A provincial education department equips the robotics clubs of its secondary schools by yearly tender.
It needs a four-wheel robot car that carries a small four-axis arm (the gripper counted as one axis), for pupils of 12 to 16.

1. Volume: 300 cars a year. Price aim: USD 75 each ex works, without cells.
2. The arm picks a piece of 30 g, 20 mm wide and 40 mm tall, off the floor ahead of the car and sets it down at either side.
3. Reach from the arm's turning axis to the gripper's tips: at least 210 mm. The piece stays upright throughout, without pupils having to program for it.
4. Parked, the car fits a storage tray of 400 x 180 x 250 mm. Mass at most 1.1 kg.
5. It turns on the spot on smooth classroom floors, and doesn't tip with the arm stretched out and loaded.
6. It follows a dark line, notices obstacles ahead and can be steered from a phone.
7. It carries the Uno R3 pattern controller that the clubs teach with (68.6 x 53.3 mm, standard holes and sockets), and runs on two protected 18650 cells (18.4 x 68 mm), which are charged outside the car.
8. One charge lasts a lesson of one hour.
9. Cells put in backwards, or plugs mixed up on the main board, must not reverse the supply to any unit.
10. Every motor can be replaced with hand tools, and is of a pattern that several suppliers sell.
11. Pupils need spare mounting holes for additions of their own.
12. The maker is a small sign-making workshop with a soldering bench. It has no money for moulds, and two people do all the assembly.

---

**What the arm weighs at its own shoulder**

The price and the "several suppliers" rule point to hobby servos. A 9 g servo stalls at 0.15 N m, and I let it hold half of that, 0.075 N m. That figure settles the arm.

The obvious layout puts a servo at each joint. I compare it with one that keeps the elbow servo down beside the shoulder servo and works the forearm through a crank and a push rod. With links of 80 mm, the shoulder carries the payload (30 g), the gripper with its servo (about 33 g), and the forearms and elbow parts (about 15 g): 0.078 kg x 9.81 x 0.08 m = 0.061 N m with the upper arm level. The upper arm and rods add some 0.007, so about 0.068. A servo at the elbow would push back on the upper arm, so with the arm stretched the shoulder would carry the forearm's moment of about 0.052 as well: 0.12 N m, before that servo's own weight. So both side servos sit in the turret, and rods keep the gripper level.

Link length follows from the same sum. The elbow opens to 160 degrees at most, so reach is 18 (axis to shoulder) + 2 x 80 x sin 80° + 58 (wrist to tips) = 234 mm. Links of 69 would just make 210; links of 100 would ask 0.077 N m for the carried weight alone. I take 80.

The elbow servo needs about 0.052 N m of its 0.075. Crank and forearm tail are both 35 long, so the ratio is 1:1. Near the ends of the elbow's range the push rod's lever shrinks to 35 x sin 20° = 12 mm, and a stalled servo then pulls 0.15 / 0.012 = 12.5 N. That is the load for the plates around the shoulder. It is also why the controller stops the forearm at 160 degrees from the upper arm. Folding, it stops at 22, just before the gripper meets the upper arm.

For levelling, one rod runs from the turret to a three-cornered plate at the elbow, and a second from that plate to the gripper. The plate's holes lie 37 back and 12 forward of the elbow, both 18 above it. With these offsets neither parallelogram's lever falls below 16 mm anywhere in the arm's range, so neither can flip over.

The base servo lifts nothing; it only swings about 0.003 kg m². I use a 13 g metal-geared unit, because its output also carries the arm's tipping moment, which I estimate at 0.15 N m. A thrust ring would take that moment off the servo's bush, but adds pieces and fitting time. Instead a four-armed horn spreads it: 0.15 / 0.0226 m = 7 N on the fore and aft screws. I accept a nod of about a third of a degree, or 1.3 mm at the jaws.

**One sheet, many layers**

Without moulds, and at 300 cars, the structure has to come from something that a sign shop already cuts. Printing would tie up machines for hours per car. Laser-cut acrylic, 3 mm, gives 28 plate shapes and 41 plates a car from one stock thickness.

The sheet really measures 2.85 to 3.15, so tab slots are 3.2 wide and moving links lie in layers 3.2 apart. Upright plates join by tabs, with M3 screws into nuts trapped in T-slots. The decks and motor brackets keep their protective paper, which saves peeling; their shared slots are 3.4 wide. The ranger's bracket is 2 mm clear acrylic, folded hot because acrylic takes no cold bend.

Each free link of the arm pivots on an M3 screw with a 4 mm shoulder in a 4.2 hole. The shoulder seats on the tapped plate and is 3.3 long for one sheet, which leaves the link 0.3 of end play, so an assembler can drive it home without locking the joint. Ball bearings would be smoother, but the price doesn't allow for them.

**Jaws that stay square**

Two jaws on pivots 18 apart mesh by toothed roots, so one servo moves both. A 21 mm lever and an 18 mm link drive the near jaw. The link pushes below the jaw's plane and would cock it in a bore only 3 mm long, so I cement a second layer on the plate's nose. With 0.1 of play over 6 mm instead of 3, the tip of a 35 mm jaw droops 0.6 instead of 1.2 mm. These holes are drilled to 4.1. Plate, nose and jaws are annealed before cement touches them, because solvent crazes stressed acrylic.

I estimate 0.38 N at each rubber pad with the jaws shut. At friction 0.7 both hold 2 x 0.7 x 0.38 = 0.53 N, against 0.29 N for the piece.

**Turning and not tipping**

A steered axle can't turn on the spot and needs another servo. I drive all four wheels, each with a 1:48 gearmotor, and steer by running the sides at different speeds. With 66 mm wheels, a wheelbase of 114 and a track of 131, scrubbing round asks 0.7 x 2.2 N x 57 / 65.5 x 0.033 m = 0.044 N m a wheel. Through a stock L298N bridge a gearmotor reaches about 0.056 on full cells. The bridge wastes some 3 V, so the turn needs at least 0.6 A x 6 ohm + 3 V = 6.6 V at the pack. A better bridge would cure that, at a higher price. So a MOSFET bridge with screw terminals that wastes under 1 V must replace the L298N, and the turn then needs at most 3.6 V + 1 V = 4.6 V; it has to be held to 6 V at the motors and 1.5 A a side, so that stalled wheels still draw no more than 3 A. I still have to find a stock board that keeps to this current by itself, and to lay out its holes in the upper deck. Unlike the L298N it stays too cool to shut itself off when the wheels are blocked, so how hot the motors then get is to be tested.

The stretched, loaded arm makes about 0.21 N m about the front axle. I put the battery box at the tail, where it alone gives 0.12 kg x 9.81 x 0.16 m = 0.19 N m back; decks, motors and wheels supply the rest.

Two decks 30 apart hold the gearmotors between them. Their edges are cut in to 98 mm wide at the wheels, and slots and spare holes are left for the pupils.

**Five amps and a pupil's hand**

With everything stalled the pack gives 3 A to the wheels, 2.2 A to the servos' converter and 0.2 A to the logic: 5.4 A, under the 6 A of switch and fuse. The workshop's own board sits on the controller and carries the main fuse, a reverse-polarity transistor, a 5 V, 3 A converter for the servos (4 x 0.7 A at stall) and all ports. The fuses, transistor, converter and the screw terminal for the battery's leads aren't drawn. On the board, the supply leads have keyed plugs at 3.96 mm pitch, the line sensors' at 2 and the ranger's and the radio's at 1.5, so none fits a port of another size. Servo plugs have their supply pole in the middle, and the ranger's and the radio's ports share one pin-out, so a plug that is turned, or swapped with one of its own size, reverses no supply.

Motor and line-sensor wires rise through slots in the upper deck. The gripper's lead arches over the elbow, loops behind the upper arm and joins an extension in the turret, with slack for half a turn.

**Order of work, and service**

Brackets hook into the lower deck, and gearmotors are bolted between them. The upper deck is filled on the bench, then joined on six posts. Each turret side is built with its servo, then closed round the floor and upper arm; the turret drops on the base servo and its horn screw is driven from above. Gripper and front rod follow, then the leads are plugged in.

A gearmotor comes out once its wheel is off and the upper deck is lifted. A side servo's horn screw faces inward, so that side of the turret must come off first.

**Check**

The MOSFET bridge that I call for above is not in the model below yet, and holds up its release.

- Lifting 30 g: not shown. By estimated weights the shoulder needs 0.068 of 0.075 N m, without pivot friction. This is the thinnest margin, and pivot friction is still to be tested; if it eats up the 0.007 left, the shoulder needs a stronger servo. The jaws get down to 18 mm above the floor, which suits a 40 mm piece; the link under them keeps flat pieces out of reach. The base turns 90 degrees each way, so the piece can be set down at either side.
- Reach: met, 234 mm. Piece upright: met by the linkage; its slop is to be tested.
- Tray: met only while the arm keeps its parked pose, 354 x 157 x 215 mm with the jaws shut ahead. Mass: met, about 0.9 kg.
- Turning on the spot: met on full cells by estimate, 0.056 against 0.044 N m a wheel; missed below about 6.6 V. A turn draws 4 x 0.6 = 2.4 A through a resettable fuse that holds 2 A for good, so one that holds more than 2.4 A must replace it, and long turns are to be tested. Tipping: met, battery box and rear wheels alone give 0.19 + 0.056 kg x 9.81 x 0.114 m = 0.25 N m against 0.21.
- Obstacle and phone: met in hardware, by an ultrasonic ranger and a Bluetooth receiver. Line: three modules are fitted, but their reading isn't shown. The line heads sit 10 mm above the floor, and reading from there is to be tested.
- Controller and cells: met, an Uno R3 of 68.6 x 53.3 mm with standard holes and sockets, and a box for two 18.4 x 68 cells. One hour: met by estimate, 19 Wh against 12 W.
- Reversed cells: met by the reverse-polarity transistor, which lies ahead of every unit. Plugs mixed up on the main board: met. On a plain four-pole port a servo's three-pole plug would find ground and 5 V the other way round, and in a supply outlet with pins 2.5 apart it would get 7.4 V the wrong way round. Keyed servo ports would cure it, but stock servos come with plain plugs. So the ranger's and the radio's ports are keyed instead, at a pitch of 1.5 mm, and the outlet's pins stand 3.96 apart. The bridge's six-pole port carries signals only. The plain plug at the ranger's own end can still be turned, which reverses its supply, so it must be glued in place.
- Motors replaceable and of stock pattern: met, with the turret opened for a side servo. A bare gearmotor would take a soldering iron for its two wires, so the workshop solders these on before a spare goes out, and the club screws them into the bridge's terminals.
- Spare holes: met, 36 of 3.2 mm in the lower deck, of which parts cover six.
- Workshop: no plate needs a mould. Whether two people can assemble 300 cars a year isn't shown; the hours per car have to be worked out.
- Price: not costed, which must be done against USD 75 before release. One main sheet thickness, stock drives, plain pivots and the missing thrust ring serve it.

The servos have no brake, so the arm sags when the switch goes off, and may leave the pose that fits the tray. A rest that holds it there isn't in the model yet and has to be added.

design.py (build123d, millimetres) builds the pieces and their assembly, and ends with product, the parts list, where each made piece names the folder of its shop programs. Its other words: bodies: what moves as one, the first standing still; joins: how the copies of a body hold; joints: a tree, each at 0 in the pose drawn; loops: pins that close a linkage; couples: gears, screws, belts and cables; rolls: how it runs on the floor; cables: drawn only; order: each copy with the way it comes from, and how far; show: about six seconds of the product at work; along: threaded on before the wire is fixed; yearly: how many are made in a year; spec: the ratings, loads, sizes and flows of such a product; drives: what moves each axis; tools: tool points with their payload. Part 1 of 3:

FILE: design.py
"""Kit car with a four-axis parallel-link arm: laser-cut acrylic, four gearmotors, four micro servos."""
from math import acos, atan2, cos, degrees, radians, sin, tan

from build123d import *

# The car's front is at -x. "Near" is -y, "far" is +y. Points in the arm's plane are (x, z).

# ---- Sheet and screws
T = 3  # extruded acrylic sheet, 2.85 to 3.15
PAPER = 0.2  # the two papers that stay on the decks and motor brackets
PLAY = 0.2  # tab in slot, and link beside link
TAB_LEAD = 0.5  # lead-in on a tab's corners
HEAD_PLAY = 0.1  # under the head of a pivot screw
CLEAR_D, TAP_D = 3.2, 3  # M3: clearance hole, tapped hole
JOURNAL_D = 4  # the shoulder of a pivot screw, on which its link runs
PIVOT_D, BEARING_D = JOURNAL_D + PLAY, 4.1  # running holes: cut in the arm, drilled in the gripper
WASHER_D, WASHER_T = 7, 0.5  # ISO 7089 M3
SMALL_CLEAR_D = 2.2  # M2
NUT_AF, NUT_H = 5.5, 2.4  # ISO 4032 M3
T_SLOT_DEPTH, NUT_DEPTH = 7.6, 2.8  # from the plate's shoulder
CORNER_R = 1.5

# ---- Decks
DECK_L, DECK_W, WAIST_W = 255, 150, 98
BAY_L, TAB_L = 185, 33  # between the wings; side tab between the wheels
NOSE_KNEE, WING_BULGE = (117.5, 50), (107, 66.5)  # points on the nose's arcs
LOWER_Z, DECK_GAP = 16, 30  # underside of the lower deck
LOWER_TOP = LOWER_Z + T
UPPER_Z = LOWER_TOP + DECK_GAP
UPPER_TOP = UPPER_Z + T
POST_AF, POST_THREAD_DEPTH = 5.5, 7
DECK_POSTS = [(x, side * y) for x, y in ((-97, 51), (0, 57), (97, 51)) for side in (-1, 1)]
PORT_X, PORT_D = 96, 18
BUMPER_SLOT_X, BUMPER_SLOT_L, SLOT_W = 115, 64, 4
WING_SLOT = ((113.5, 39.5), (100.5, 63))
VENT_X, VENT_L, VENT_Y, VENT_PITCH = 92, 9.5, 17, 8
CROSS_Y, CROSS_L, CROSS_W, CROSS_BAR = 22.5, 20, 14, 7
TAB_SLOT_Y, TAB_SLOT_L, MID_SLOT = 49, 14, (-17.5, 16)
NOSE_HOLE = (122, 7)
SPARE_HOLES = [NOSE_HOLE, (114.5, 47.5), (108, 59), (84.5, 44), (57, 35), (57, 11), (57, 0), (7, 70.5), (4, 0)]  # in all four quarters
WIRE_SLOT, WIRE_SLOT_SIZE = (38.5, 28.4), (14, 5)
FRONT_HOLES = [(-36.5, 5), (-36.5, -5), (-32, 0), (-25.5, 0)]

# ---- Wheel drives (TT gearmotor: shaft 5.4 with flats 3.7 apart, holes 17.5 apart)
TYRE_D, WHEEL_W, WHEELBASE, TRACK = 66, 26, 114, 131
AXLE_Z = TYRE_D / 2
GEARBOX_L, GEARBOX_W, GEARBOX_T, GEARBOX_NOSE = 37.6, 22.5, 18.8, 11.3
MOTOR_END, CAN_D, CAN_FLAT, MOTOR_TAB = 52, 20.2, 15.1, (-47.5, 4)
SHAFT_D, SHAFT_FLAT, SHAFT_OUT = 5.4, 3.7, 9
BOLT_X, BOLT_PITCH = 20.5, 17.5
GEARBOX_OUT_Y = WAIST_W / 2 - T
GEARBOX_IN_Y = GEARBOX_OUT_Y - GEARBOX_T
BRACKET_X = WHEELBASE / 2 - BOLT_X
BRACKET_W, BRACKET_NECK, BRACKET_FOOT_W, BRACKET_FOOT_H, BRACKET_TOP = 13, 9, 18, 4, 46
DISC_D, DISC_SLOTS, DISC_SLOT_R, DISC_GAP = 25, 20, 9.5, 3
GRIP = 0.04  # a sprung contact or a bought bore is drawn this much under its pin or shaft
RIB_D, RIB_PITCH, RIB_BITE, SOCKET_PLAY = 0.9, 2, 0.1, 0.1  # crush ribs on the flats of a wheel's socket
RIM_D, LIP_D, INNER_LIP_D, RIM_WALL = 49, 52.5, 50.6, 1.5
SPOKES, SPOKE_FACE, SPOKE_BACK = 5, 23.5, 18.5  # heights above the wheel's inner face
SPOKE_TIP_W, WINDOW_APEX, WINDOW_R = 7, 10.8, 3.5
CUP_D, CUP_FLOOR_D, CUP_FLOOR, BOSS_D, BOSS_OUT = 17, 10.5, 19, 8.2, 5
TYRE_WALL, TREAD_DEPTH, TREAD_BLOCKS, GROOVE_W, SHOULDER_W = 2.6, 0.7, 20, 1.6, 7
DRAFT = 1

# ---- Micro servo (9 g size: 21-tooth spline, M2 horn screw); z from the underside of the ears
SERVO_L, SERVO_W, SERVO_DOWN, SERVO_UP = 22.8, 12.2, 15.9, 6.8
EARS_L, EAR_T, EAR_PITCH = 32.3, 2.5, 27.8
SERVO_OFFSET = 5.3  # from the case's middle to the output
SERVO_BOSS_D, SERVO_BOSS_TOP, SPLINE_D, SPLINE_TEETH, SPLINE_TOP = 11.6, 10.8, 4.8, 21, 13.8
LEAD_Z, WIRE_D = -12.5, 1.2
CASE_SCREW = (9.4, -4.1)
HORN_HUB_D, HORN_LOW, HORN_ARM_Z, HORN_T, HORN_REACH, HORN_TIP_R = 6.9, 11.3, 15.1, 1.5, 16.7, 2
HORN_HOLES, HORN_PILOT_D, HORN_CLEAR_D = (6, 8.6, 11.3, 14.7), 1.2, 1.8
LEVER_Z = HORN_ARM_Z - T
WINDOW_PLAY, LEAD_NOTCH_L, LEAD_NOTCH_W = 0.3, 2, 5
COLLAR_L, COLLAR_W, COLLAR_SCREW_Y = 36, 27, 10
COLLAR_SPACER_D = 6  # as thick as the ears, so that the collar's screws draw tight without bending it

# ---- Arm base and turret
BASE_AXIS_X = -84
BASE_X = BASE_AXIS_X - SERVO_OFFSET
BASE_SIZE, BASE_R, ARM_POST_PITCH, ARM_POST_L = 44, 6, 33, 15
ARM_POSTS = [(BASE_X + i * ARM_POST_PITCH / 2, j * ARM_POST_PITCH / 2) for i in (-1, 1) for j in (-1, 1)]
BASE_Z = UPPER_TOP + ARM_POST_L
BASE_TOP = BASE_Z + T
FLOOR_Z = BASE_TOP + LEVER_Z
TURRET_HALF = 22.5  # to the inner faces of the sides
SIDE_FRONT, SIDE_REAR, SIDE_LOW, SIDE_TOP, SIDE_NOSE = -115.5, -55, 77, 121.5, 117
TIE_HOLES, TIE_D, TIE_R = [(-68, 106.5), (-68, 112)], 2.4, 3
COUPLING_AT, COUPLING_ANGLE = (-67, 107), 25  # where the gripper's lead meets its extension
LEAD_TIE_AT = (-90, 93)  # where the shoulder servo's lead is tied to the pivot support
CROSS_PLATES, CROSS_H = [(-110, 86.5), (-60, 89.5)], 18  # their screws
CROSS_TAB_Z, CROSS_TAB_H = 5.4, 3.6
FLOOR_FRONT, FLOOR_REAR, FLOOR_TABS, FLOOR_TAB_L = -103.5, -66, (-96, -72), 10
SUPPORT_TAB_H, SUPPORT_LEG, SUPPORT_ARCH, SUPPORT_DECK = 12, 4.5, 88.8, 96

# ---- Linkage
SHOULDER = (-102, 107)
LINK_L, CRANK_L = 80, 35
UPPER_ARM_ANGLE, FOREARM_ANGLE = 95.5, 43
UPPER_ARM_W, FOREARM_W, ROD_W, ELBOW_BOSS_D = 12, 9, 8, 11
REAR_OFFSET, FRONT_OFFSET = (37, 18), (-12, 18)  # the levelling parallelograms
WEB_FROM, WEB_TO, WEB_TABS, WEB_TAB_L = 21, 68, (26, 62), 7
WEB_TAB_SHORT = 0.3  # so that the folded forearm passes the tabs' ends
WEB_SCREW_FAR, WEB_SCREW_NEAR, WEB_WINDOW = 36.5, 49, (61, 4, 8)


def step(point, length, angle):
    return (point[0] + length * cos(radians(angle)), point[1] + length * sin(radians(angle)))


def shift(point, offset):
    return (point[0] + offset[0], point[1] + offset[1])


def bearing(start, end):
    return degrees(atan2(end[1] - start[1], end[0] - start[0]))


ELBOW = step(SHOULDER, LINK_L, UPPER_ARM_ANGLE)
WRIST = step(ELBOW, -LINK_L, FOREARM_ANGLE)
CRANK_PIN, TAIL_PIN = step(SHOULDER, CRANK_L, FOREARM_ANGLE), step(ELBOW, CRANK_L, FOREARM_ANGLE)
ANCHOR, REAR_PIN = shift(SHOULDER, REAR_OFFSET), shift(ELBOW, REAR_OFFSET)
FRONT_PIN, CHEEK_PIN = shift(ELBOW, FRONT_OFFSET), shift(WRIST, FRONT_OFFSET)
# The links lie in layers across the arm; each y is a layer's near face.
LAYER = T + PLAY
JOURNAL_L, LONG_JOURNAL_L = LAYER + HEAD_PLAY, 2 * LAYER + HEAD_PLAY  # through one sheet, and through two
PIVOT_SCREW, LONG_PIVOT_SCREW, LINK_SCREW = (JOURNAL_L, 6), (LONG_JOURNAL_L, 10), (JOURNAL_L, 13)  # shoulder, and length under the head
SERVO_Y = TURRET_HALF + T + EAR_T
CRANK_Y, FAR_ARM_Y = LEVER_Z - SERVO_Y, SERVO_Y - HORN_ARM_Z
PUSH_ROD_Y, NEAR_FOREARM_Y, NEAR_ARM_Y = (CRANK_Y + k * LAYER for k in (1, 2, 3))
SUPPORT_Y = NEAR_FOREARM_Y  # beside a driver's way down to the base horn's screw
TRIANGLE_Y, FAR_FOREARM_Y = FAR_ARM_Y + LAYER, FAR_ARM_Y + 2 * LAYER
WEB_W = FAR_ARM_Y - NEAR_ARM_Y - T

# ---- Gripper; x from the wrist pivot, y from its middle plane
GRIPPER_Y = (NEAR_ARM_Y + TRIANGLE_Y + T) / 2
CHEEK_Y = TRIANGLE_Y + T / 2 - GRIPPER_Y
WRIST_RISE = 5.5  # pivot above the gripper plate
PLATE_TOP = WRIST[1] - WRIST_RISE
GRIP_SERVO_X = 2  # the case's middle
GRIP_FRONT_SCREW, GRIP_REAR_SCREW = (-15.3, 6.7), (16.5, 8.5)
GRIP_COLLAR_FRONT, GRIP_REAR, GRIP_COLLAR_W, GRIP_PLATE_W, GRIP_WING_W = -18.8, 20.5, 24, 25, 29
NOSE_L, NOSE_W = 8, 26  # the second layer, in which the jaws' pivots also run
CHEEK_W, CHEEK_FOOT_L, CHEEK_TAB_L = 14, 22, 7
JAW_X, JAW_MODULE, JAW_TEETH = -23, 1.5, 12
JAW_BACKLASH = 0.25
JAW_Y = JAW_MODULE * JAW_TEETH / 2
PAD_T, PAD_FROM, PAD_TO = 1, 25.5, 35  # black rubber on the gripping faces
JAW_OUTLINE = [(0, 7), (22.5, 4), (PAD_TO, PAD_T - JAW_Y), (PAD_FROM, PAD_T - JAW_Y), (21, -3.5), (0, -3.5)]
JAW_PIN = (12, 6)  # on a lug, so that the link keeps a lever of 6.6 on the shut jaw
JAW_OPEN = 49
JAW_Z = PLATE_TOP - T - LAYER
GRIP_LEVER_L, GRIP_LEVER_W, GRIP_LINK_L, RING_D = 21, 11, 18, 7.5
GRIP_LEVER_Z = PLATE_TOP + EAR_T - HORN_ARM_Z
GRIP_LINK_Z = GRIP_LEVER_Z - LAYER
LINK_SEAT_Z = JAW_Z - 2 * T - WASHER_T  # the link screw's shoulder clamps a washer and both rings to the jaw
GRIP_OVERRUN = 3  # the servo may be sent so many degrees past shut: half takes up the pivots' play, the rest presses on thin work
GRIP_AXIS = (WRIST[0] + GRIP_SERVO_X - SERVO_OFFSET, GRIPPER_Y)
NEAR_PIVOT, FAR_PIVOT = ((WRIST[0] + JAW_X, GRIPPER_Y + side * JAW_Y) for side in (-1, 1))


def jaw_pin(opening):
    return step(step(NEAR_PIVOT, JAW_PIN[0], 180 + opening), JAW_PIN[1], 270 + opening)


def lever_angle(opening):
    """Where the gripper servo's lever points when each jaw stands so many degrees open."""
    span = (Vector(jaw_pin(opening)) - Vector(GRIP_AXIS)).length
    return bearing(GRIP_AXIS, jaw_pin(opening)) + degrees(acos((span**2 + GRIP_LEVER_L**2 - GRIP_LINK_L**2) / (2 * span * GRIP_LEVER_L)))


LINK_PIN, LEVER_PIN = jaw_pin(JAW_OPEN), step(GRIP_AXIS, GRIP_LEVER_L, lever_angle(JAW_OPEN))

# ---- Boards
PCB_T, PITCH, PIN, PIN_HOLE_D, PIN_OUT, PIN_TAIL, PLUG_L = 1.6, 2.54, 0.64, 1, 6, 3, 14
BOARD_SPACER = 3
BOARD_Z = UPPER_TOP + BOARD_SPACER
BOARD_TOP = BOARD_Z + PCB_T
# Controller and shield: Arduino Uno R3 outline, holes and sockets; x from the USB edge, y from the power edge
UNO_L, UNO_W, UNO_CORNER = 68.6, 53.3, (21.3, -39.5)
UNO_HOLES, UNO_FREE_HOLE = [(13.97, 2.54), (66.04, 7.62), (66.04, 35.56)], (15.24, 50.8)
UNO_ROWS = {"high": (30.23, 50.8, 10), "low": (54.61, 50.8, 8), "power": (36.83, 2.54, 8), "analog": (57.15, 2.54, 6)}  # middle, pins
SOCKET_H, USB_Y, JACK_Y, JACK_Z, JACK_MOUTH = 8.5, 38.1, 7.6, 6.5, -1.8
SHIELD_FROM = 11.5
SHIELD_RISE = PCB_T + SOCKET_H + PITCH
SERVO_PORTS = [(27 + k * PITCH, 30) for k in range(4)]  # base, shoulder, elbow, gripper
DRIVER_PORT, RANGER_PORT, RADIO_PORT = (46, 31), (61, 31), (64.5, 42)
# Ports of the line modules: JST PH, three poles, keyed, so that no servo's plug fits them and their plugs fit no servo's port
LINE_PORT_AT, LINE_PORT_PITCH, LINE_PORT_ANGLE = (56, 46), 5.5, 180
LINE_PORTS = [shift(LINE_PORT_AT, (0, -k * LINE_PORT_PITCH)) for k in range(3)]
PH_PITCH, PH_SIZE, PH_BACK, PH_WALL, PH_FLOOR, PH_KEY_W, PH_PLUG_H = 2, (7.9, 4.5, 6), 1.7, 0.5, 1.2, 3, 6.8
PH_PIN, PH_HOLE_D = 0.5, 0.75
PH_PINS = [(k * PH_PITCH, 0) for k in (-1, 0, 1)]
# Ports of the ranger and the radio: JST ZH, four poles, keyed, and too fine for any other plug
ZH_PITCH, ZH_SIZE, ZH_BACK, ZH_PLUG_H, ZH_MOUTH, ZH_WIRE_D = 1.5, (7.5, 3.5, 4.7), 1.3, 5.5, 1.1, 1
ZH_PINS = [((k - 1.5) * ZH_PITCH, 0) for k in range(4)]
# Supply outlet for motor driver and controller: JST VH, four poles, too wide for a servo's plug
OUTLET_AT, VH_PITCH, VH_SIZE, VH_FRONT, VH_WALL, VH_FLOOR, VH_PLUG_H = (57.3, 18.9), 3.96, (17.8, 9.1, 9.4), 5, 0.8, 1.8, 12
VH_PIN, VH_HOLE_D = 1.14, 1.7
VH_PINS = [((k - 1.5) * VH_PITCH, 0) for k in range(4)]
# Motor driver module, from its middle: the stock L298N board, 43 x 43 with its holes 37 apart
DRIVER_AT, DRIVER_SIZE, DRIVER_HOLE = (53.3, -2), 43, 18.5
DRIVER_HOLES = [(i * DRIVER_HOLE, j * DRIVER_HOLE) for i in (-1, 1) for j in (-1, 1)]
SINK_FACE, SINK_W, SINK_DEPTH, SINK_H, SINK_BASE, SINK_FINS, FIN_T = -6, 23, 14, 24, 3.5, 5, 1.3
SINK_WING = 2.5  # the outer fins reach on beside the chip
BRIDGE_ROWS, BRIDGE_HOLE_Z = (9.58, 4.5), 19  # Multiwatt 15: odd and even pins, from the tab's back
BRIDGE_PINS = [(BRIDGE_ROWS[k % 2], (k - 7) * PITCH / 2) for k in range(15)]
DRIVER_INPUT, POWER_TERMINAL, MOTOR_TERMINAL, TERMINAL_PITCH = (11.3, 4.7), (17.6, -5.4), (6.4, 17.4), 5
SHIELD_TERMINAL, TERMINAL_MOUTH, TERMINAL_MOUTH_Z = (16.5, 8), 3.5, 3.5
TERMINAL_W, TERMINAL_H, TERMINAL_SCREW_D, TERMINAL_SCREW_DEPTH = 7.6, 10, 3.4, 2.5
DRIVER_TERMINALS = [(POWER_TERMINAL, 0, 3), *[((MOTOR_TERMINAL[0], side * MOTOR_TERMINAL[1]), side * 90, 2) for side in (-1, 1)]]  # middle, way of the mouths, poles
DRIVER_CANS, DRIVER_CAN_D, DRIVER_CAN_H = [(7.8, -8.2), (17.3, 8.3)], 7, 9
DIODE_AT, DIODE_PITCH, DIODE_SIZE = (-6.5, 16.5), 3.5, (2.6, 4.3, 2.1)
# Line modules, from their middle
LINE_L, LINE_W, LINE_X, LINE_PITCH, LINE_SPACER = 31, 14, -128.5, 18, 2
LINE_HOLE_X, LINE_HEADER_X, TRIMMER_AT, TRIMMER_SIZE, TRIMMER_H = 8, 13.6, (-2, 3), 6.8, 5
COMPARATOR_AT, COMPARATOR_SIZE, CHIP_ROW_X, CHIP_PITCH, LAMP_Y = (-2, -3.6), (3.9, 4.9, 1.6), -7.5, 2.2, 4.9
TRIMMER_PINS = [(-PITCH, -PITCH / 2), (0, PITCH / 2), (PITCH, -PITCH / 2)]
OPTIC_X, OPTIC_SIZE, OPTIC_DROP = 3 - LINE_L / 2, (5.8, 10.2, 7), 4  # TCRT5000, so far under the board on its leads
OPTIC_PINS = [(i * PITCH / 2, j * 2.75) for i in (-1, 1) for j in (-1, 1)]
LINE_YS = [k * LINE_PITCH for k in (-1, 0, 1)]
LINE_Z = LOWER_TOP + LINE_SPACER
ANGLED_BAR = 1.5  # from an angled header's board pins to its bar
# Ranger (HC-SR04) and its bracket
RANGER_W, RANGER_H, RANGER_CAN_D, RANGER_CAN_L, RANGER_CAN_PITCH = 45, 20, 16, 12, 26
RANGER_X, RANGER_Z, RANGER_PINS_Z = -129.7, 66, -8  # the board's front face and middle
HOLDER_T, HOLDER_R, HOLDER_FOOT, HOLDER_RING_D = 2, 2, 13, 21
HOLDER_W = RANGER_CAN_PITCH + HOLDER_RING_D - 4
# Radio receiver
RADIO_AT, RADIO_W, RADIO_T, RADIO_TOP, RADIO_SOCKET_H = (-2, 45.5), 48, 11, 117, 15
RADIO_HOLES, RADIO_HEADER = [(-21, -9.5), (21, -9.5)], (0, -9.5)
# Battery box for two 18650 cells, from its middle; its length lies across the car
BOX_X, BOX_L, BOX_W, BOX_H, BOX_SEAM, BOX_WALL = 102.5, 86, 42, 21.5, 11, 1.3
CELL_D, CELL_L, CELL_PITCH, CELL_END = 18.4, 68, 18.6, 38.5
CONTACT_L, CONTACT_WALL_T, CATCH_L, CATCH_W, BARB = (1, 3), 1.2, 6, 8, 0.4
CONTACT_WALLS = (CELL_END + CONTACT_L[0] + CONTACT_WALL_T / 2, CELL_END - CELL_L - CONTACT_L[1] - CONTACT_WALL_T / 2)
TAPE_W, TAPE_L, TAPE_T, TAPE_Y = 19, 25, 0.8, 24
SWITCH_AT, BOX_LEAD_AT = (6.5, 8.5), (-14, 4)  # (x, z) on the near end
SWITCH_SIZE = (12.7, 6.5, 6.6)  # SS-12D06
BOX_R, BOX_DIMPLE = 3, (-32, 8)  # its long edges; (y, z) on its front
PLUG_NECK_L, PLUG_BODY_L, PLUG_W, PLUG_H, PLUG_TERMINAL_L = 8, 9.5, 14, 12, 4.5

UP = (Align.CENTER, Align.CENTER, Align.MIN)
DOWN = (Align.CENTER, Align.CENTER, Align.MAX)


# ---- Features that several plates share
def holes(points, d):
    with BuildSketch(mode=Mode.PRIVATE) as sketch:
        with Locations(*points):
            Circle(d / 2)
    return sketch.sketch


def slots(points, w, h):
    """Slots for tabs of w x h."""
    with BuildSketch(mode=Mode.PRIVATE) as sketch:
        with Locations(*points):
            Rectangle(w + PLAY, h + PLAY)
    return sketch.sketch


def tabs(points, w, h):
    """Tongues of w x h, with a lead-in at each corner."""
    with BuildSketch(mode=Mode.PRIVATE) as sketch:
        with Locations(*points):
            Rectangle(w, h)
        chamfer(sketch.vertices(), TAB_LEAD)
    return sketch.sketch


def bar(start, end, w):
    with BuildSketch(mode=Mode.PRIVATE) as sketch:
        SlotCenterPoint(((start[0] + end[0]) / 2, (start[1] + end[1]) / 2), end, w)
    return sketch.sketch


def t_slot(mouth, angle):
    """Room for an M3 screw and its trapped nut, from a plate's shoulder inward along the angle."""
    with BuildSketch(mode=Mode.PRIVATE) as sketch:
        with Locations(Location(mouth, angle)):
            Rectangle(T_SLOT_DEPTH, CLEAR_D, align=(Align.MIN, Align.CENTER))
            with Locations((NUT_DEPTH, 0)):
                Rectangle(NUT_H + PLAY, NUT_AF + PLAY, align=(Align.MIN, Align.CENTER))
    return sketch.sketch


def servo_window(middle=(0, 0), notch=0):
    """Window for a servo's case; notch (1 or -1) is the end at which the lead passes."""
    with BuildSketch(mode=Mode.PRIVATE) as sketch:
        with Locations(middle):
            Rectangle(SERVO_L + WINDOW_PLAY, SERVO_W + WINDOW_PLAY)
            if notch:
                with Locations((notch * (SERVO_L + WINDOW_PLAY) / 2, 0)):
                    Rectangle(2 * LEAD_NOTCH_L, LEAD_NOTCH_W)
    return sketch.sketch


def horn_seat(screws):
    """Hole for a horn's hub at the origin, and holes for its small screws."""
    with BuildSketch(mode=Mode.PRIVATE) as sketch:
        Circle((HORN_HUB_D + PLAY) / 2)
        with Locations(*screws):
            Circle(HORN_CLEAR_D / 2)
    return sketch.sketch


def flatted(d, flat):
    with BuildSketch(mode=Mode.PRIVATE) as sketch:
        Circle(d / 2)
        Rectangle(flat, d + 1, mode=Mode.INTERSECT)
    return sketch.sketch


def quarters(points):
    return sorted({(i * x, j * y) for x, y in points for i in (-1, 1) for j in (-1, 1)})


def about(centre, points):
    return [shift(centre, point) for point in points]


def pin_row(middle, count, angle=0):
    return [step(middle, (k - (count - 1) / 2) * PITCH, angle) for k in range(count)]


def on_uno(point):
    """A point of the controller or the shield, in the car's frame."""
    return (UNO_CORNER[0] - point[1], UNO_CORNER[1] + point[0])


SINGLE_HORN_SCREWS = [(r, 0) for r in HORN_HOLES[2:]]
GRIP_HORN_SCREWS = [(r, 0) for r in HORN_HOLES[1::2]]
CROSS_HORN_ARMS = (0, 90, 180, 270)
CROSS_HORN_SCREWS = [step((0, 0), HORN_HOLES[2], angle) for angle in CROSS_HORN_ARMS]
COLLAR_SCREWS = [(0, side * COLLAR_SCREW_Y) for side in (-1, 1)]
SIDE_SERVO = (SHOULDER[0] + SERVO_OFFSET, SHOULDER[1])
GRIP_SCREWS = [(x, side * y) for x, y in (GRIP_FRONT_SCREW, GRIP_REAR_SCREW) for side in (-1, 1)]
JAW_BEARINGS = [(0, side * JAW_Y) for side in (-1, 1)]
BOARD_SCREWS = [on_uno(p) for p in UNO_HOLES] + about(DRIVER_AT, DRIVER_HOLES) + about(RADIO_AT, RADIO_HOLES)
RANGER_SCREWS = [(-NOSE_HOLE[0], side * NOSE_HOLE[1]) for side in (-1, 1)]
LINE_SCREWS = [(LINE_X + LINE_HOLE_X, y) for y in LINE_YS]
INNER_BRACKET_Y = GEARBOX_IN_Y - T / 2


# ---- Chassis
def deck_pattern():
    """Outline and cut-outs that both decks have."""
    with BuildSketch(mode=Mode.PRIVATE) as sketch:
        with BuildLine():
            knee, tip = NOSE_KNEE, (BAY_L / 2, DECK_W / 2)
            ThreePointArc((knee[0], -knee[1]), (DECK_L / 2, 0), knee)
            for side in (-1, 1):
                ThreePointArc(*[(x, side * y) for x, y in (knee, WING_BULGE, tip)])
                Polyline(*[(x, side * y) for x, y in (tip, (BAY_L / 2, WAIST_W / 2), (TAB_L / 2, WAIST_W / 2),
                                                        (TAB_L / 2, DECK_W / 2), (0, DECK_W / 2))])
            mirror(about=Plane.YZ)
        make_face()
        fillet(sketch.vertices().filter_by(lambda v: abs(v.Y) > DECK_W / 2 - 1 and abs(v.X) > 1), CORNER_R)
        add(holes(DECK_POSTS + quarters(SPARE_HOLES) + FRONT_HOLES, CLEAR_D), mode=Mode.SUBTRACT)
        add(holes(quarters([(PORT_X, 0)]), PORT_D), mode=Mode.SUBTRACT)
        with Locations(*quarters([(BUMPER_SLOT_X, 0)])):
            SlotOverall(BUMPER_SLOT_L, SLOT_W, rotation=90, mode=Mode.SUBTRACT)
        for i, j in quarters([(1, 1)]):
            add(bar(*[(i * x, j * y) for x, y in WING_SLOT], SLOT_W), mode=Mode.SUBTRACT)
        with Locations(*quarters([(VENT_X, VENT_Y + k * VENT_PITCH) for k in range(3)]),
                       *[(-VENT_X, side * (VENT_Y + 3 * VENT_PITCH)) for side in (-1, 1)]):
            Rectangle(VENT_L, SLOT_W, mode=Mode.SUBTRACT)
        with Locations(*quarters([(WHEELBASE / 2, CROSS_Y)])):
            Rectangle(CROSS_L, CROSS_BAR, mode=Mode.SUBTRACT)
            Rectangle(CROSS_BAR, CROSS_W, mode=Mode.SUBTRACT)
        with Locations(*quarters([(0, TAB_SLOT_Y)])):
            Rectangle(TAB_SLOT_L, SLOT_W, mode=Mode.SUBTRACT)
        with Locations(MID_SLOT, (MID_SLOT[0], -MID_SLOT[1])):
            Rectangle(2 * SLOT_W, SLOT_W, mode=Mode.SUBTRACT)
    return sketch.sketch


def make_lower_deck():
    with BuildPart() as deck:
        with BuildSketch():
            add(deck_pattern())
            # An outer bracket sits in a notch. An inner one comes up through a wide slot and hooks into a narrow one
            for y, w in ((WAIST_W / 2 - T / 2, BRACKET_NECK), (INNER_BRACKET_Y, BRACKET_NECK), (INNER_BRACKET_Y - LAYER, BRACKET_W)):
                add(slots(quarters([(BRACKET_X, y)]), w, T + PAPER), mode=Mode.SUBTRACT)
            add(holes(LINE_SCREWS, SMALL_CLEAR_D), mode=Mode.SUBTRACT)
        extrude(amount=T)
    return deck.part


def make_upper_deck():
    with BuildPart() as deck:
        with BuildSketch():
            add(deck_pattern())
            with Locations(*quarters([WIRE_SLOT])):
                Rectangle(*WIRE_SLOT_SIZE, mode=Mode.SUBTRACT)
            add(holes(ARM_POSTS + BOARD_SCREWS, CLEAR_D), mode=Mode.SUBTRACT)
        extrude(amount=T)
    return deck.part


def make_motor_bracket():
    """y is the height above the floor."""
    with BuildPart() as bracket:
        with BuildSketch() as sketch:
            for w, low, high in ((BRACKET_FOOT_W, LOWER_Z - BRACKET_FOOT_H, LOWER_Z), (BRACKET_NECK, LOWER_Z, BRACKET_TOP),
                                 (BRACKET_W, LOWER_TOP + PAPER + PLAY, BRACKET_TOP)):
                with Locations((0, (low + high) / 2)):
                    Rectangle(w, high - low)
            fillet(sketch.vertices().group_by(Axis.Y)[-1] + sketch.vertices().group_by(Axis.Y)[0], CORNER_R)
            add(holes([(0, AXLE_Z + side * BOLT_PITCH / 2) for side in (-1, 1)], CLEAR_D), mode=Mode.SUBTRACT)
        extrude(amount=T)
    return bracket.part


# ---- Arm base and turret; the upright plates are drawn in (x, z) of the car
def make_base_plate():
    with BuildPart() as plate:
        with BuildSketch():
            RectangleRounded(BASE_SIZE, BASE_SIZE, BASE_R)
            add(servo_window(notch=1), mode=Mode.SUBTRACT)
            add(holes(about((-BASE_X, 0), ARM_POSTS), CLEAR_D), mode=Mode.SUBTRACT)
            add(holes(COLLAR_SCREWS, CLEAR_D), mode=Mode.SUBTRACT)
        extrude(amount=T)
    return plate.part


def make_servo_collar():
    with BuildPart() as collar:
        with BuildSketch():
            SlotOverall(COLLAR_L, COLLAR_W)
            add(servo_window(notch=1), mode=Mode.SUBTRACT)
            add(holes(COLLAR_SCREWS, CLEAR_D), mode=Mode.SUBTRACT)
        extrude(amount=T)
    return collar.part


def make_turret_floor():
    with BuildPart() as floor:
        with BuildSketch():
            with Locations(((FLOOR_FRONT + FLOOR_REAR) / 2 - BASE_AXIS_X, 0)):
                Rectangle(FLOOR_REAR - FLOOR_FRONT, 2 * TURRET_HALF)
            add(tabs([(x - BASE_AXIS_X, 0) for x in FLOOR_TABS], FLOOR_TAB_L, 2 * (TURRET_HALF + T)))
            add(horn_seat(CROSS_HORN_SCREWS), mode=Mode.SUBTRACT)
        extrude(amount=T)
    return floor.part


def side_openings():
    with BuildSketch(mode=Mode.PRIVATE) as sketch:
        add(servo_window(SIDE_SERVO))
        add(holes(about(SIDE_SERVO, COLLAR_SCREWS), CLEAR_D))
        add(holes(CROSS_PLATES, CLEAR_D))
        add(holes(TIE_HOLES, TIE_D))
        add(slots([(x, z + side * CROSS_TAB_Z) for x, z in CROSS_PLATES for side in (-1, 1)], T, CROSS_TAB_H))
        add(slots([(x, FLOOR_Z + T / 2) for x in FLOOR_TABS], FLOOR_TAB_L, T))
    return sketch.sketch


def make_near_side():
    with BuildPart() as side:
        with BuildSketch() as sketch:
            Polygon((SIDE_FRONT, SIDE_LOW), (SIDE_REAR, SIDE_LOW), (SIDE_REAR, SIDE_TOP), (SHOULDER[0] - 3, SIDE_TOP),
                    (SIDE_FRONT, SIDE_NOSE), align=None)
            fillet(sketch.vertices(), 2)
            add(side_openings(), mode=Mode.SUBTRACT)
        extrude(amount=T)
    return side.part


def make_far_side():
    """Its top rises to the anchor of the rear levelling rod."""
    with BuildPart() as side:
        with BuildSketch() as sketch:
            Polygon((SIDE_FRONT, SIDE_LOW), (SIDE_REAR, SIDE_LOW), (SIDE_REAR, CROSS_PLATES[1][1] + CROSS_H / 2 + 2), shift(ANCHOR, (4.5, 6)),
                    (SIDE_FRONT, SIDE_NOSE + 1), align=None)
            fillet(sketch.vertices().sort_by(Axis.Y)[-1], ROD_W / 2)
            fillet(sketch.vertices().filter_by(lambda v: v.Y < SIDE_TOP), 2)
            add(side_openings(), mode=Mode.SUBTRACT)
            add(holes([ANCHOR], TAP_D), mode=Mode.SUBTRACT)
        extrude(amount=T)
    return side.part


def make_cross_plate():
    with BuildPart() as plate:
        with BuildSketch():
            Rectangle(2 * TURRET_HALF, CROSS_H)
            add(tabs([(0, -CROSS_TAB_Z), (0, CROSS_TAB_Z)], 2 * (TURRET_HALF + T), CROSS_TAB_H))
            add(t_slot((-TURRET_HALF, 0), 0), mode=Mode.SUBTRACT)
            add(t_slot((TURRET_HALF, 0), 180), mode=Mode.SUBTRACT)
            add(slots([(SUPPORT_Y + T / 2, 0)], T, SUPPORT_TAB_H), mode=Mode.SUBTRACT)
        extrude(amount=T)
    return plate.part


def make_pivot_support():
    """Bridges the floor between the cross plates, and carries the near upper-arm plate"""
    (front, front_z), (rear, rear_z) = CROSS_PLATES
    front_face, rear_face, low = front + T / 2 + PLAY / 2, rear - T / 2 - PLAY / 2, front_z - SUPPORT_TAB_H / 2
    with BuildPart() as support:
        with BuildSketch():
            Polygon((front_face, low), (front_face + SUPPORT_LEG, low), (front_face + SUPPORT_LEG, SUPPORT_ARCH),
                    (rear_face - SUPPORT_LEG + 0.5, SUPPORT_ARCH), (rear_face - SUPPORT_LEG + 0.5, low), (rear_face, low),
                    (rear_face, SUPPORT_DECK + 1), (SHOULDER[0] + 11, SUPPORT_DECK + 1),
                    step(SHOULDER, UPPER_ARM_W / 2, 20), step(SHOULDER, UPPER_ARM_W / 2, 180), (front_face, SUPPORT_DECK), align=None)
            with Locations(SHOULDER):
                Circle(UPPER_ARM_W / 2)
            add(tabs([(front + T / 2, front_z), (rear - T / 2, rear_z)], 2 * T, SUPPORT_TAB_H))
            add(holes([SHOULDER], TAP_D), mode=Mode.SUBTRACT)
        extrude(amount=T)
    return support.part


# ---- Links; each lies along x from its first pivot
def upper_arm_blank(web_screw):
    with BuildSketch(mode=Mode.PRIVATE) as sketch:
        add(bar((0, 0), (LINK_L, 0), UPPER_ARM_W))
        add(slots([(x, 0) for x in WEB_TABS], WEB_TAB_L, T), mode=Mode.SUBTRACT)
        add(holes([(web_screw, 0)], CLEAR_D), mode=Mode.SUBTRACT)
        add(holes([(LINK_L, 0)], TAP_D), mode=Mode.SUBTRACT)
    return sketch.sketch


def make_far_upper_arm():
    with BuildPart() as arm:
        with BuildSketch():
            add(upper_arm_blank(WEB_SCREW_FAR))
            add(horn_seat(SINGLE_HORN_SCREWS), mode=Mode.SUBTRACT)
        extrude(amount=T)
    return arm.part


def make_near_upper_arm():
    with BuildPart() as arm:
        with BuildSketch():
            add(upper_arm_blank(WEB_SCREW_NEAR))
            Circle(PIVOT_D / 2, mode=Mode.SUBTRACT)
        extrude(amount=T)
    return arm.part


def make_upper_arm_web():
    with BuildPart() as web:
        with BuildSketch():
            with Locations(((WEB_FROM + WEB_TO) / 2, 0)):
                Rectangle(WEB_TO - WEB_FROM, WEB_W)
            add(tabs([(x, 0) for x in WEB_TABS], WEB_TAB_L, WEB_W + 2 * (T - WEB_TAB_SHORT)))
            add(t_slot((WEB_SCREW_FAR, WEB_W / 2), -90), mode=Mode.SUBTRACT)
            add(t_slot((WEB_SCREW_NEAR, -WEB_W / 2), 90), mode=Mode.SUBTRACT)
            with Locations((WEB_WINDOW[0], 0)):
                Rectangle(*WEB_WINDOW[1:], mode=Mode.SUBTRACT)
        extrude(amount=T)
    return web.part


def horn_lever(length, root_w, tip_w, screws):
    """A lever that tapers from a horn's hub to a tapped pivot."""
    with BuildSketch(mode=Mode.PRIVATE) as sketch:
        lean = degrees(acos((root_w - tip_w) / 2 / length))
        root, tip = step((0, 0), root_w / 2, lean), step((length, 0), tip_w / 2, lean)
        with BuildLine():
            Line(root, tip)
            ThreePointArc(tip, (length + tip_w / 2, 0), (tip[0], -tip[1]))
            Line((tip[0], -tip[1]), (root[0], -root[1]))
            ThreePointArc((root[0], -root[1]), (-root_w / 2, 0), root)
        make_face()
        add(horn_seat(screws), mode=Mode.SUBTRACT)
        add(holes([(length, 0)], TAP_D), mode=Mode.SUBTRACT)
    return sketch.sketch


def make_elbow_crank():
    with BuildPart() as crank:
        extrude(horn_lever(CRANK_L, UPPER_ARM_W, FOREARM_W, SINGLE_HORN_SCREWS), amount=T, dir=(0, 0, 1))
    return crank.part


def plain_link(length, w, bore=PIVOT_D):
    with BuildPart() as link:
        with BuildSketch():
            add(bar((0, 0), (length, 0), w))
            add(holes([(0, 0), (length, 0)], bore), mode=Mode.SUBTRACT)
        extrude(amount=T)
    return link.part


def make_rod():
    return plain_link(LINK_L, ROD_W)


def make_far_forearm():
    return plain_link(LINK_L, FOREARM_W)


def make_near_forearm():
    """From the wrist over the elbow to the tail that the push rod rocks."""
    with BuildPart() as arm:
        with BuildSketch():
            add(bar((0, 0), (LINK_L + CRANK_L, 0), FOREARM_W))
            with Locations((LINK_L, 0)):
                Circle(ELBOW_BOSS_D / 2)
            add(holes([(0, 0), (LINK_L, 0)], PIVOT_D), mode=Mode.SUBTRACT)
            add(holes([(LINK_L + CRANK_L, 0)], TAP_D), mode=Mode.SUBTRACT)
        extrude(amount=T)
    return arm.part


def make_elbow_triangle():
    """Three round corners joined by hollow flanks; the elbow is the origin."""
    r = ROD_W / 2
    corners = [((0, 0), r + 2, (195, 270, 350)), (REAR_OFFSET, r, (280, 20, 110)), (FRONT_OFFSET, r, (75, 150, 230))]  # centre, radius, arc
    with BuildPart() as triangle:
        with BuildSketch():
            with BuildLine():
                ends = [[step(centre, radius, a) for a in arc] for centre, radius, arc in corners]
                for here, after, sag in zip(ends, ends[1:] + ends[:1], (3.5, 3.5, 1.5)):
                    ThreePointArc(*here)
                    SagittaArc(here[2], after[0], sag)
            make_face()
            Circle(PIVOT_D / 2, mode=Mode.SUBTRACT)
            add(holes([REAR_OFFSET, FRONT_OFFSET], TAP_D), mode=Mode.SUBTRACT)
        extrude(amount=T)
    return triangle.part


# ---- Gripper
def make_gripper_plate():
    with BuildPart() as plate:
        with BuildSketch():
            with Locations((JAW_X, 0)):
                RectangleRounded(NOSE_L, NOSE_W, CORNER_R)
                RectangleRounded(GRIP_REAR - JAW_X, GRIP_PLATE_W, CORNER_R, align=(Align.MIN, Align.CENTER))
            RectangleRounded(CHEEK_TAB_L + 4, GRIP_WING_W, CORNER_R)
            add(servo_window((GRIP_SERVO_X, 0)), mode=Mode.SUBTRACT)
            add(slots([(0, -CHEEK_Y), (0, CHEEK_Y)], CHEEK_TAB_L, T), mode=Mode.SUBTRACT)
            add(holes(GRIP_SCREWS, TAP_D), mode=Mode.SUBTRACT)
            add(holes(about((JAW_X, 0), JAW_BEARINGS), BEARING_D), mode=Mode.SUBTRACT)
        extrude(amount=T)
    return plate.part


def make_gripper_nose():
    """Cemented on the gripper plate, so that the jaws' pivots run in two sheets and the link can't cock them."""
    with BuildPart() as nose:
        with BuildSketch():
            RectangleRounded(NOSE_L, NOSE_W, CORNER_R)
            add(holes(JAW_BEARINGS, BEARING_D), mode=Mode.SUBTRACT)
        extrude(amount=T)
    return nose.part


def make_gripper_collar():
    """Clamps the servo's ears and the cheeks' feet to the gripper plate."""
    with BuildPart() as collar:
        with BuildSketch():
            with Locations(((GRIP_COLLAR_FRONT + GRIP_REAR) / 2, 0)):
                RectangleRounded(GRIP_REAR - GRIP_COLLAR_FRONT, GRIP_COLLAR_W, CORNER_R)
            add(servo_window((GRIP_SERVO_X, 0), notch=-1), mode=Mode.SUBTRACT)
            add(slots([(0, -CHEEK_Y), (0, CHEEK_Y)], CHEEK_W, T), mode=Mode.SUBTRACT)
            add(holes(GRIP_SCREWS, CLEAR_D), mode=Mode.SUBTRACT)
        extrude(amount=T)
    return collar.part


def cheek_blank():
    """The wrist pivot is the origin. The tab stands in the gripper plate, the feet lie under the collar."""
    with BuildSketch(mode=Mode.PRIVATE) as sketch:
        with Locations((0, -WRIST_RISE)):
            Rectangle(CHEEK_W, WRIST_RISE + FOREARM_W / 2, align=(Align.CENTER, Align.MIN))
            fillet(sketch.vertices().group_by(Axis.Y)[-1], 3)
            Rectangle(CHEEK_FOOT_L, EAR_T, align=(Align.CENTER, Align.MIN))
        add(tabs([(0, -WRIST_RISE)], CHEEK_TAB_L, 2 * T))
    return sketch.sketch


def make_near_cheek():
    with BuildPart() as cheek:
        with BuildSketch():
            add(cheek_blank())
            Circle(TAP_D / 2, mode=Mode.SUBTRACT)
        extrude(amount=T)
    return cheek.part


def make_far_cheek():
    """Its horn takes the front levelling rod."""
    with BuildPart() as cheek:
        with BuildSketch():
            add(cheek_blank())
            add(bar((0, 1), FRONT_OFFSET, ROD_W))
            add(holes([(0, 0), FRONT_OFFSET], TAP_D), mode=Mode.SUBTRACT)
        extrude(amount=T)
    return cheek.part


def jaw_blank(first_tooth, count):
    """A jaw as it lies when shut: its pivot is the origin, x points forward, and the other jaw is at -y."""
    base, tip, root = JAW_Y * cos(radians(20)), JAW_Y + JAW_MODULE, JAW_Y - 1.25 * JAW_MODULE
    involute = lambda r: degrees(tan(acos(base / r)) - acos(base / r))
    half = lambda r: 90 / JAW_TEETH - degrees(JAW_BACKLASH / 4 / JAW_Y) + involute(JAW_Y) - involute(r)
    with BuildSketch(mode=Mode.PRIVATE) as tooth:
        with BuildLine():
            flanks = [[step((0, 0), r, side * half(r)) for r in (base, JAW_Y + 0.3, tip)] for side in (-1, 1)]
            for flank in flanks:
                ThreePointArc(*flank)
            Line(flanks[0][2], flanks[1][2])
            Polyline(flanks[0][0], (0, 0), flanks[1][0])
        make_face()
    with BuildSketch(mode=Mode.PRIVATE) as sketch:
        Circle(root)
        Polygon(*JAW_OUTLINE[::-1], align=None)
        with Locations(*[Rot(0, 0, first_tooth - k * 360 / JAW_TEETH) for k in range(count)]):
            add(tooth.sketch)
        Circle(TAP_D / 2, mode=Mode.SUBTRACT)
    return sketch.sketch


def make_near_jaw():
    with BuildPart() as jaw:
        with BuildSketch():
            add(jaw_blank(-67.5, 7))
            with Locations(JAW_PIN):
                Circle(RING_D / 2)
                Circle(TAP_D / 2, mode=Mode.SUBTRACT)
        extrude(amount=T)
    return jaw.part


def make_far_jaw():
    """Its teeth lie half a pitch from the near jaw's."""
    with BuildPart() as jaw:
        with BuildSketch():
            add(jaw_blank(-52.5, 7))
        extrude(amount=T)
    return jaw.part


def make_jaw_pad():
    with BuildPart() as pad:
        with BuildSketch():
            Rectangle(PAD_TO - PAD_FROM, T)
        extrude(amount=PAD_T)
    return pad.part


def make_gripper_lever():
    with BuildPart() as lever:
        extrude(horn_lever(GRIP_LEVER_L, GRIP_LEVER_W, RING_D, GRIP_HORN_SCREWS), amount=T, dir=(0, 0, 1))
    return lever.part


def make_gripper_link():
    return plain_link(GRIP_LINK_L, RING_D, BEARING_D)


def make_spacer_ring():
    with BuildPart() as ring:
        with BuildSketch():
            Circle(RING_D / 2)
            Circle(CLEAR_D / 2, mode=Mode.SUBTRACT)
        extrude(amount=T)
    return ring.part


# ---- Ranger bracket
HOLDER_RISE = RANGER_Z - UPPER_Z  # from the foot's top to the cans
HOLDER_HOLE_X = -NOSE_HOLE[0] - RANGER_X


def holder_face():
    """The bracket's upright above its bend: x across the car, y up from the cans' axis."""
    cans = [(side * RANGER_CAN_PITCH / 2, 0) for side in (-1, 1)]
    with BuildSketch(mode=Mode.PRIVATE) as sketch:
        with Locations((0, HOLDER_R - HOLDER_RISE)):
            Rectangle(HOLDER_W, HOLDER_RISE - HOLDER_R + 3, align=(Align.CENTER, Align.MIN))
        add(holes(cans, HOLDER_RING_D))
        add(holes(cans, RANGER_CAN_D + 2 * PLAY), mode=Mode.SUBTRACT)  # the ranger is held in them with hot glue
    return sketch.sketch


def holder_foot():
    """The bracket's foot behind its bend: x back from the upright's rear face, y across the car."""
    with BuildSketch(mode=Mode.PRIVATE) as sketch:
        with Locations((HOLDER_R, 0)):
            Rectangle(HOLDER_FOOT - HOLDER_R, HOLDER_W, align=(Align.MIN, Align.CENTER))
        fillet(sketch.vertices().group_by(Axis.X)[-1], 2)
        add(holes([(HOLDER_HOLE_X, y) for _, y in RANGER_SCREWS], CLEAR_D), mode=Mode.SUBTRACT)
    return sketch.sketch


def make_ranger_bracket():
    with BuildPart() as bracket:
        with BuildSketch():
            add(holder_foot())
        extrude(amount=-HOLDER_T)
        with BuildSketch(Plane.XZ):
            with Locations((HOLDER_R, HOLDER_R)):
                Circle(HOLDER_R + HOLDER_T)
                Circle(HOLDER_R, mode=Mode.SUBTRACT)
                Rectangle(10, 10, align=(Align.MAX, Align.MAX), mode=Mode.INTERSECT)
        extrude(amount=HOLDER_W / 2, both=True)
        with BuildSketch(Plane((0, 0, HOLDER_RISE), x_dir=(0, 1, 0), z_dir=(1, 0, 0))):
            add(holder_face())
        extrude(amount=-HOLDER_T)
    return bracket.part


# ---- The kit's own board, bare
SHIELD_HEADERS = [(p, 3, 90) for p in SERVO_PORTS] + [(DRIVER_PORT, 6, 0)]  # middle, pins, angle
UNIT_PORTS = [(RANGER_PORT, 0), (RADIO_PORT, 90)]  # middle, angle
SHIELD_HOLE = (15.2, 49.3)


def make_shield_board():
    rows = [((x, y), count, 0) for x, y, count in UNO_ROWS.values()] + SHIELD_HEADERS
    with BuildPart() as board:
        with BuildSketch():
            with Locations((SHIELD_FROM, 0)):
                RectangleRounded(UNO_L - SHIELD_FROM, UNO_W, 1, align=(Align.MIN, Align.MIN))
            add(holes([pin for row in rows for pin in pin_row(*row)], PIN_HOLE_D), mode=Mode.SUBTRACT)
            add(holes([step(OUTLET_AT, x, 90) for x, _ in VH_PINS], VH_HOLE_D), mode=Mode.SUBTRACT)
            add(holes([step(middle, x, angle) for middle, angle in UNIT_PORTS for x, _ in ZH_PINS], PH_HOLE_D), mode=Mode.SUBTRACT)
            add(holes([pin for port in LINE_PORTS for pin in about(port, PH_PINS)], PH_HOLE_D), mode=Mode.SUBTRACT)
            add(holes([SHIELD_HOLE], CLEAR_D), mode=Mode.SUBTRACT)
        extrude(amount=PCB_T)
    return board.part


# ---- Bought: fasteners
def make_screw(d, length, head_d, head_h, point=0.3):
    """Pan head with a cross recess; the head bears on z = 0."""
    with BuildPart() as screw:
        with BuildSketch(Plane.XZ):
            with BuildLine():
                Polyline((0.28 * head_d, head_h), (0, head_h), (0, -length), (max(d / 2 - point, 0.15), -length), (d / 2, point - length), (d / 2, 0),
                         (head_d / 2, 0), (head_d / 2, 0.45 * head_h))
                SagittaArc((head_d / 2, 0.45 * head_h), (0.28 * head_d, head_h), -0.1 * head_h)
            make_face()
        revolve(axis=Axis.Z)
        with Locations((0, 0, head_h)):
            for turn in (0, 90):
                Box(0.52 * head_d, 0.12 * head_d, 1.2 * head_h, rotation=(0, 0, turn), mode=Mode.SUBTRACT)
    return screw.part


def make_shoulder_screw(shoulder, length):
    """M3; the shoulder seats on the tapped plate, and leaves the link its play."""
    with BuildPart() as screw:
        add(make_screw(TAP_D, length, 5.6, 2.4))
        Cylinder(JOURNAL_D / 2, shoulder, align=DOWN)
    return screw.part


def hexagon(af, height, bore, depth):
    """A chamfered hexagon with flats across x, threaded from both ends."""
    with BuildPart() as part:
        Cylinder(0.59 * af, height, align=UP)
        chamfer(part.edges().filter_by(GeomType.CIRCLE), 0.07 * af)
        with BuildSketch():
            RegularPolygon(af / 2, 6, major_radius=False, rotation=30)
        extrude(amount=height, mode=Mode.INTERSECT)
        with Locations((0, 0, 0), (0, 0, height - depth)):
            Cylinder(bore / 2, depth, align=UP, mode=Mode.SUBTRACT)
    return part.part


def make_nut(d, af, height):
    with BuildPart() as nut:
        add(hexagon(af, height, d, height), rotation=(0, 0, 90))
    return nut.part


def make_post(length):
    return hexagon(POST_AF, length, TAP_D, POST_THREAD_DEPTH)


def make_spacer(d, bore, length):
    with BuildPart() as spacer:
        Cylinder(d / 2, length, align=UP)
        Cylinder(bore / 2, length, align=UP, mode=Mode.SUBTRACT)
    return spacer.part


# ---- Bought: TT gearmotor; the shaft is z, the inner side is z = 0, the motor lies at -x
def make_gearbox():
    rear = GEARBOX_NOSE - GEARBOX_L
    with BuildPart() as box:
        with Locations((GEARBOX_NOSE - GEARBOX_L / 2, 0, 0)):
            Box(GEARBOX_L, GEARBOX_W, GEARBOX_T, align=UP)
        fillet(box.edges().filter_by(Axis.Z).group_by(Axis.X)[-1], 5)
        with Locations((rear - 5.5, 0, GEARBOX_T / 2)):  # cradle of the motor
            Box(11, GEARBOX_W, CAN_FLAT + 2.2)
        with BuildSketch(Plane((rear, 0, GEARBOX_T / 2), x_dir=(0, 0, 1), z_dir=(-1, 0, 0))):
            add(flatted(CAN_D, CAN_FLAT))
        extrude(amount=11, mode=Mode.SUBTRACT)
        with Locations((GEARBOX_NOSE + 2.5, 0, GEARBOX_T / 2)):  # front lug
            Box(5, 5.4, 3)
            Cylinder(1.4, 3, mode=Mode.SUBTRACT)
        with Locations((0, 0, GEARBOX_T)):
            Cylinder(4.5, 0.8, align=UP)
        with Locations((-11, 0, 0)):
            Cylinder(2, 2, align=DOWN)  # locating peg
        with Locations((-BOLT_X, -BOLT_PITCH / 2), (-BOLT_X, BOLT_PITCH / 2)):
            Cylinder(CLEAR_D / 2, GEARBOX_T, align=UP, mode=Mode.SUBTRACT)
        Cylinder(SHAFT_D / 2 + 0.05, 3 * GEARBOX_T, mode=Mode.SUBTRACT)
    return box.part


def make_motor_can():
    rear = GEARBOX_NOSE - GEARBOX_L
    with BuildPart() as can:
        with BuildSketch(Plane((rear, 0, GEARBOX_T / 2), x_dir=(0, 0, 1), z_dir=(-1, 0, 0))):
            add(flatted(CAN_D, CAN_FLAT))
        extrude(amount=MOTOR_END - 7 + rear)
    return can.part

def make_motor_cap():
    with BuildPart() as cap:
        with BuildSketch(Plane((7 - MOTOR_END, 0, GEARBOX_T / 2), x_dir=(0, 0, 1), z_dir=(-1, 0, 0))):
            add(flatted(CAN_D, CAN_FLAT))
        extrude(amount=5)
        with Locations((1 - MOTOR_END, 0, GEARBOX_T / 2)):
            Cylinder(5, 2, rotation=(0, 90, 0))
        with Locations(*[(MOTOR_TAB[0], side * MOTOR_TAB[1], (GEARBOX_T - CAN_FLAT) / 2) for side in (-1, 1)]):
            Box(2, 0.5, 2, align=DOWN)  # solder tabs
    return cap.part


def make_motor_strap():
    with BuildPart() as strap:
        with BuildSketch(Plane.XY.offset(GEARBOX_T / 2)):
            with Locations((-MOTOR_END - 0.8, 0)):
                Rectangle(24, GEARBOX_W + 1.6, align=(Align.MIN, Align.CENTER))
            with Locations((-MOTOR_END, 0)):
                Rectangle(24, GEARBOX_W, align=(Align.MIN, Align.CENTER), mode=Mode.SUBTRACT)
        extrude(amount=4, both=True)
    return strap.part


def make_motor_shaft():
    with BuildPart() as shaft:
        with BuildSketch(Plane.XY.offset(-SHAFT_OUT)):
            add(flatted(SHAFT_D, SHAFT_FLAT))
        extrude(amount=GEARBOX_T + 2 * SHAFT_OUT)
        with Locations((0, 0, -DISC_GAP)):
            Cylinder(SHAFT_D / 2, DISC_GAP + GEARBOX_T + 1, align=UP)
    return shaft.part


def make_slotted_disc():
    """Sold with the gearmotor; no sensor reads it in this kit"""
    with BuildPart() as disc:
        with BuildSketch():
            Circle(DISC_D / 2)
            add(flatted(SHAFT_D - GRIP, SHAFT_FLAT - GRIP), mode=Mode.SUBTRACT)
            with PolarLocations(DISC_SLOT_R, DISC_SLOTS):
                Rectangle(3.5, 1.4, mode=Mode.SUBTRACT)
        extrude(amount=T)
    return disc.part


# ---- Bought: wheel for the TT gearmotor
def make_wheel_hub():
    """z runs outward along the axle, from the wheel's inner face."""
    seat, bore, lean = RIM_D / 2, RIM_D / 2 - RIM_WALL - 0.2, tan(radians(DRAFT))
    half, depth, cup_back = 180 / SPOKES - degrees(SPOKE_TIP_W / 2 / bore), SPOKE_FACE - SPOKE_BACK, CUP_FLOOR - RIM_WALL
    apex = Vector(WINDOW_APEX, 0)
    with BuildSketch(Plane.XY.offset(SPOKE_BACK)) as window:
        Polygon(apex, *[apex + (Vector(step((0, 0), bore, side * half)) - apex) * 1.6 for side in (-1, 1)], align=None)
        fillet(window.vertices().sort_by(Axis.X)[0], WINDOW_R)
    with BuildPart() as hollow:  # behind the spokes
        with Locations((0, 0, SPOKE_BACK)):
            Cone(bore - 0.3, bore - 0.3 - depth * lean, depth - RIM_WALL, align=UP)
        walls = extrude(offset(window.sketch, RIM_WALL, mode=Mode.PRIVATE), amount=depth, taper=-DRAFT, mode=Mode.PRIVATE)
        with PolarLocations(0, SPOKES, start_angle=180 / SPOKES):
            add(walls, mode=Mode.SUBTRACT)
    with BuildPart() as hub:
        with Locations((0, 0, SPOKE_BACK)):
            Cylinder(bore + 0.8, depth, align=UP)
        opening = extrude(window.sketch, amount=depth, taper=-DRAFT, mode=Mode.PRIVATE)
        with PolarLocations(0, SPOKES, start_angle=180 / SPOKES):
            add(opening, mode=Mode.SUBTRACT)
        add(hollow.part, mode=Mode.SUBTRACT)
        with BuildSketch(Plane.XZ) as rim:  # with a lip at each side of the tyre's seat
            Polygon((bore, SPOKE_BACK), (bore + SPOKE_BACK * lean, 0), (INNER_LIP_D / 2, 0), (INNER_LIP_D / 2, RIM_WALL), (seat, RIM_WALL),
                    (seat, WHEEL_W - RIM_WALL), (LIP_D / 2, WHEEL_W - RIM_WALL), (LIP_D / 2, WHEEL_W), (bore + 0.8, WHEEL_W),
                    (bore + 0.1, SPOKE_FACE), align=None)
            fillet(rim.vertices().group_by(Axis.Y)[-1], 0.7)
        revolve(axis=Axis.Z)
        with BuildSketch(Plane.XZ) as boss:  # and the back of the cup
            Polygon((0, -BOSS_OUT), (BOSS_D / 2, -BOSS_OUT), (BOSS_D / 2 + 0.3, cup_back), (CUP_FLOOR_D / 2 + 0.7, cup_back),
                    (CUP_D / 2 + 1, SPOKE_FACE - 1), (0, SPOKE_FACE - 1), align=None)
            fillet(boss.vertices().group_by(Axis.Y)[1], 0.6)
        revolve(axis=Axis.Z)
        with BuildSketch(Plane.XZ) as cup:
            Polygon((0, CUP_FLOOR), (CUP_FLOOR_D / 2, CUP_FLOOR), (CUP_D / 2, SPOKE_FACE), (0, SPOKE_FACE), align=None)
            fillet(cup.vertices().sort_by(Axis.X)[2], 1)
        revolve(axis=Axis.Z, mode=Mode.SUBTRACT)
        socket = SHAFT_OUT + GEARBOX_OUT_Y - (TRACK - WHEEL_W) / 2 + BOSS_OUT
        with BuildSketch(Plane.XY.offset(-BOSS_OUT)):
            add(flatted(SHAFT_D + SOCKET_PLAY, SHAFT_FLAT + SOCKET_PLAY))
        extrude(amount=socket, mode=Mode.SUBTRACT)
        chamfer(hub.faces().sort_by(Axis.Z)[0].inner_wires()[0].edges(), 0.4)
        with Locations(*[(x, y, 1.5 - BOSS_OUT) for x, y in quarters([((SHAFT_FLAT + RIB_D) / 2 - RIB_BITE, RIB_PITCH / 2)])]):
            Cylinder(RIB_D / 2, socket - 1.5, align=UP)
            Cone(RIB_D / 4, RIB_D / 2, 1, align=DOWN)  # lead-in
        with Locations((0, 0, socket - BOSS_OUT)):  # cored above the shaft's end
            Cone(1.75, 1.5, cup_back - socket + BOSS_OUT, align=UP, mode=Mode.SUBTRACT)
    return hub.part
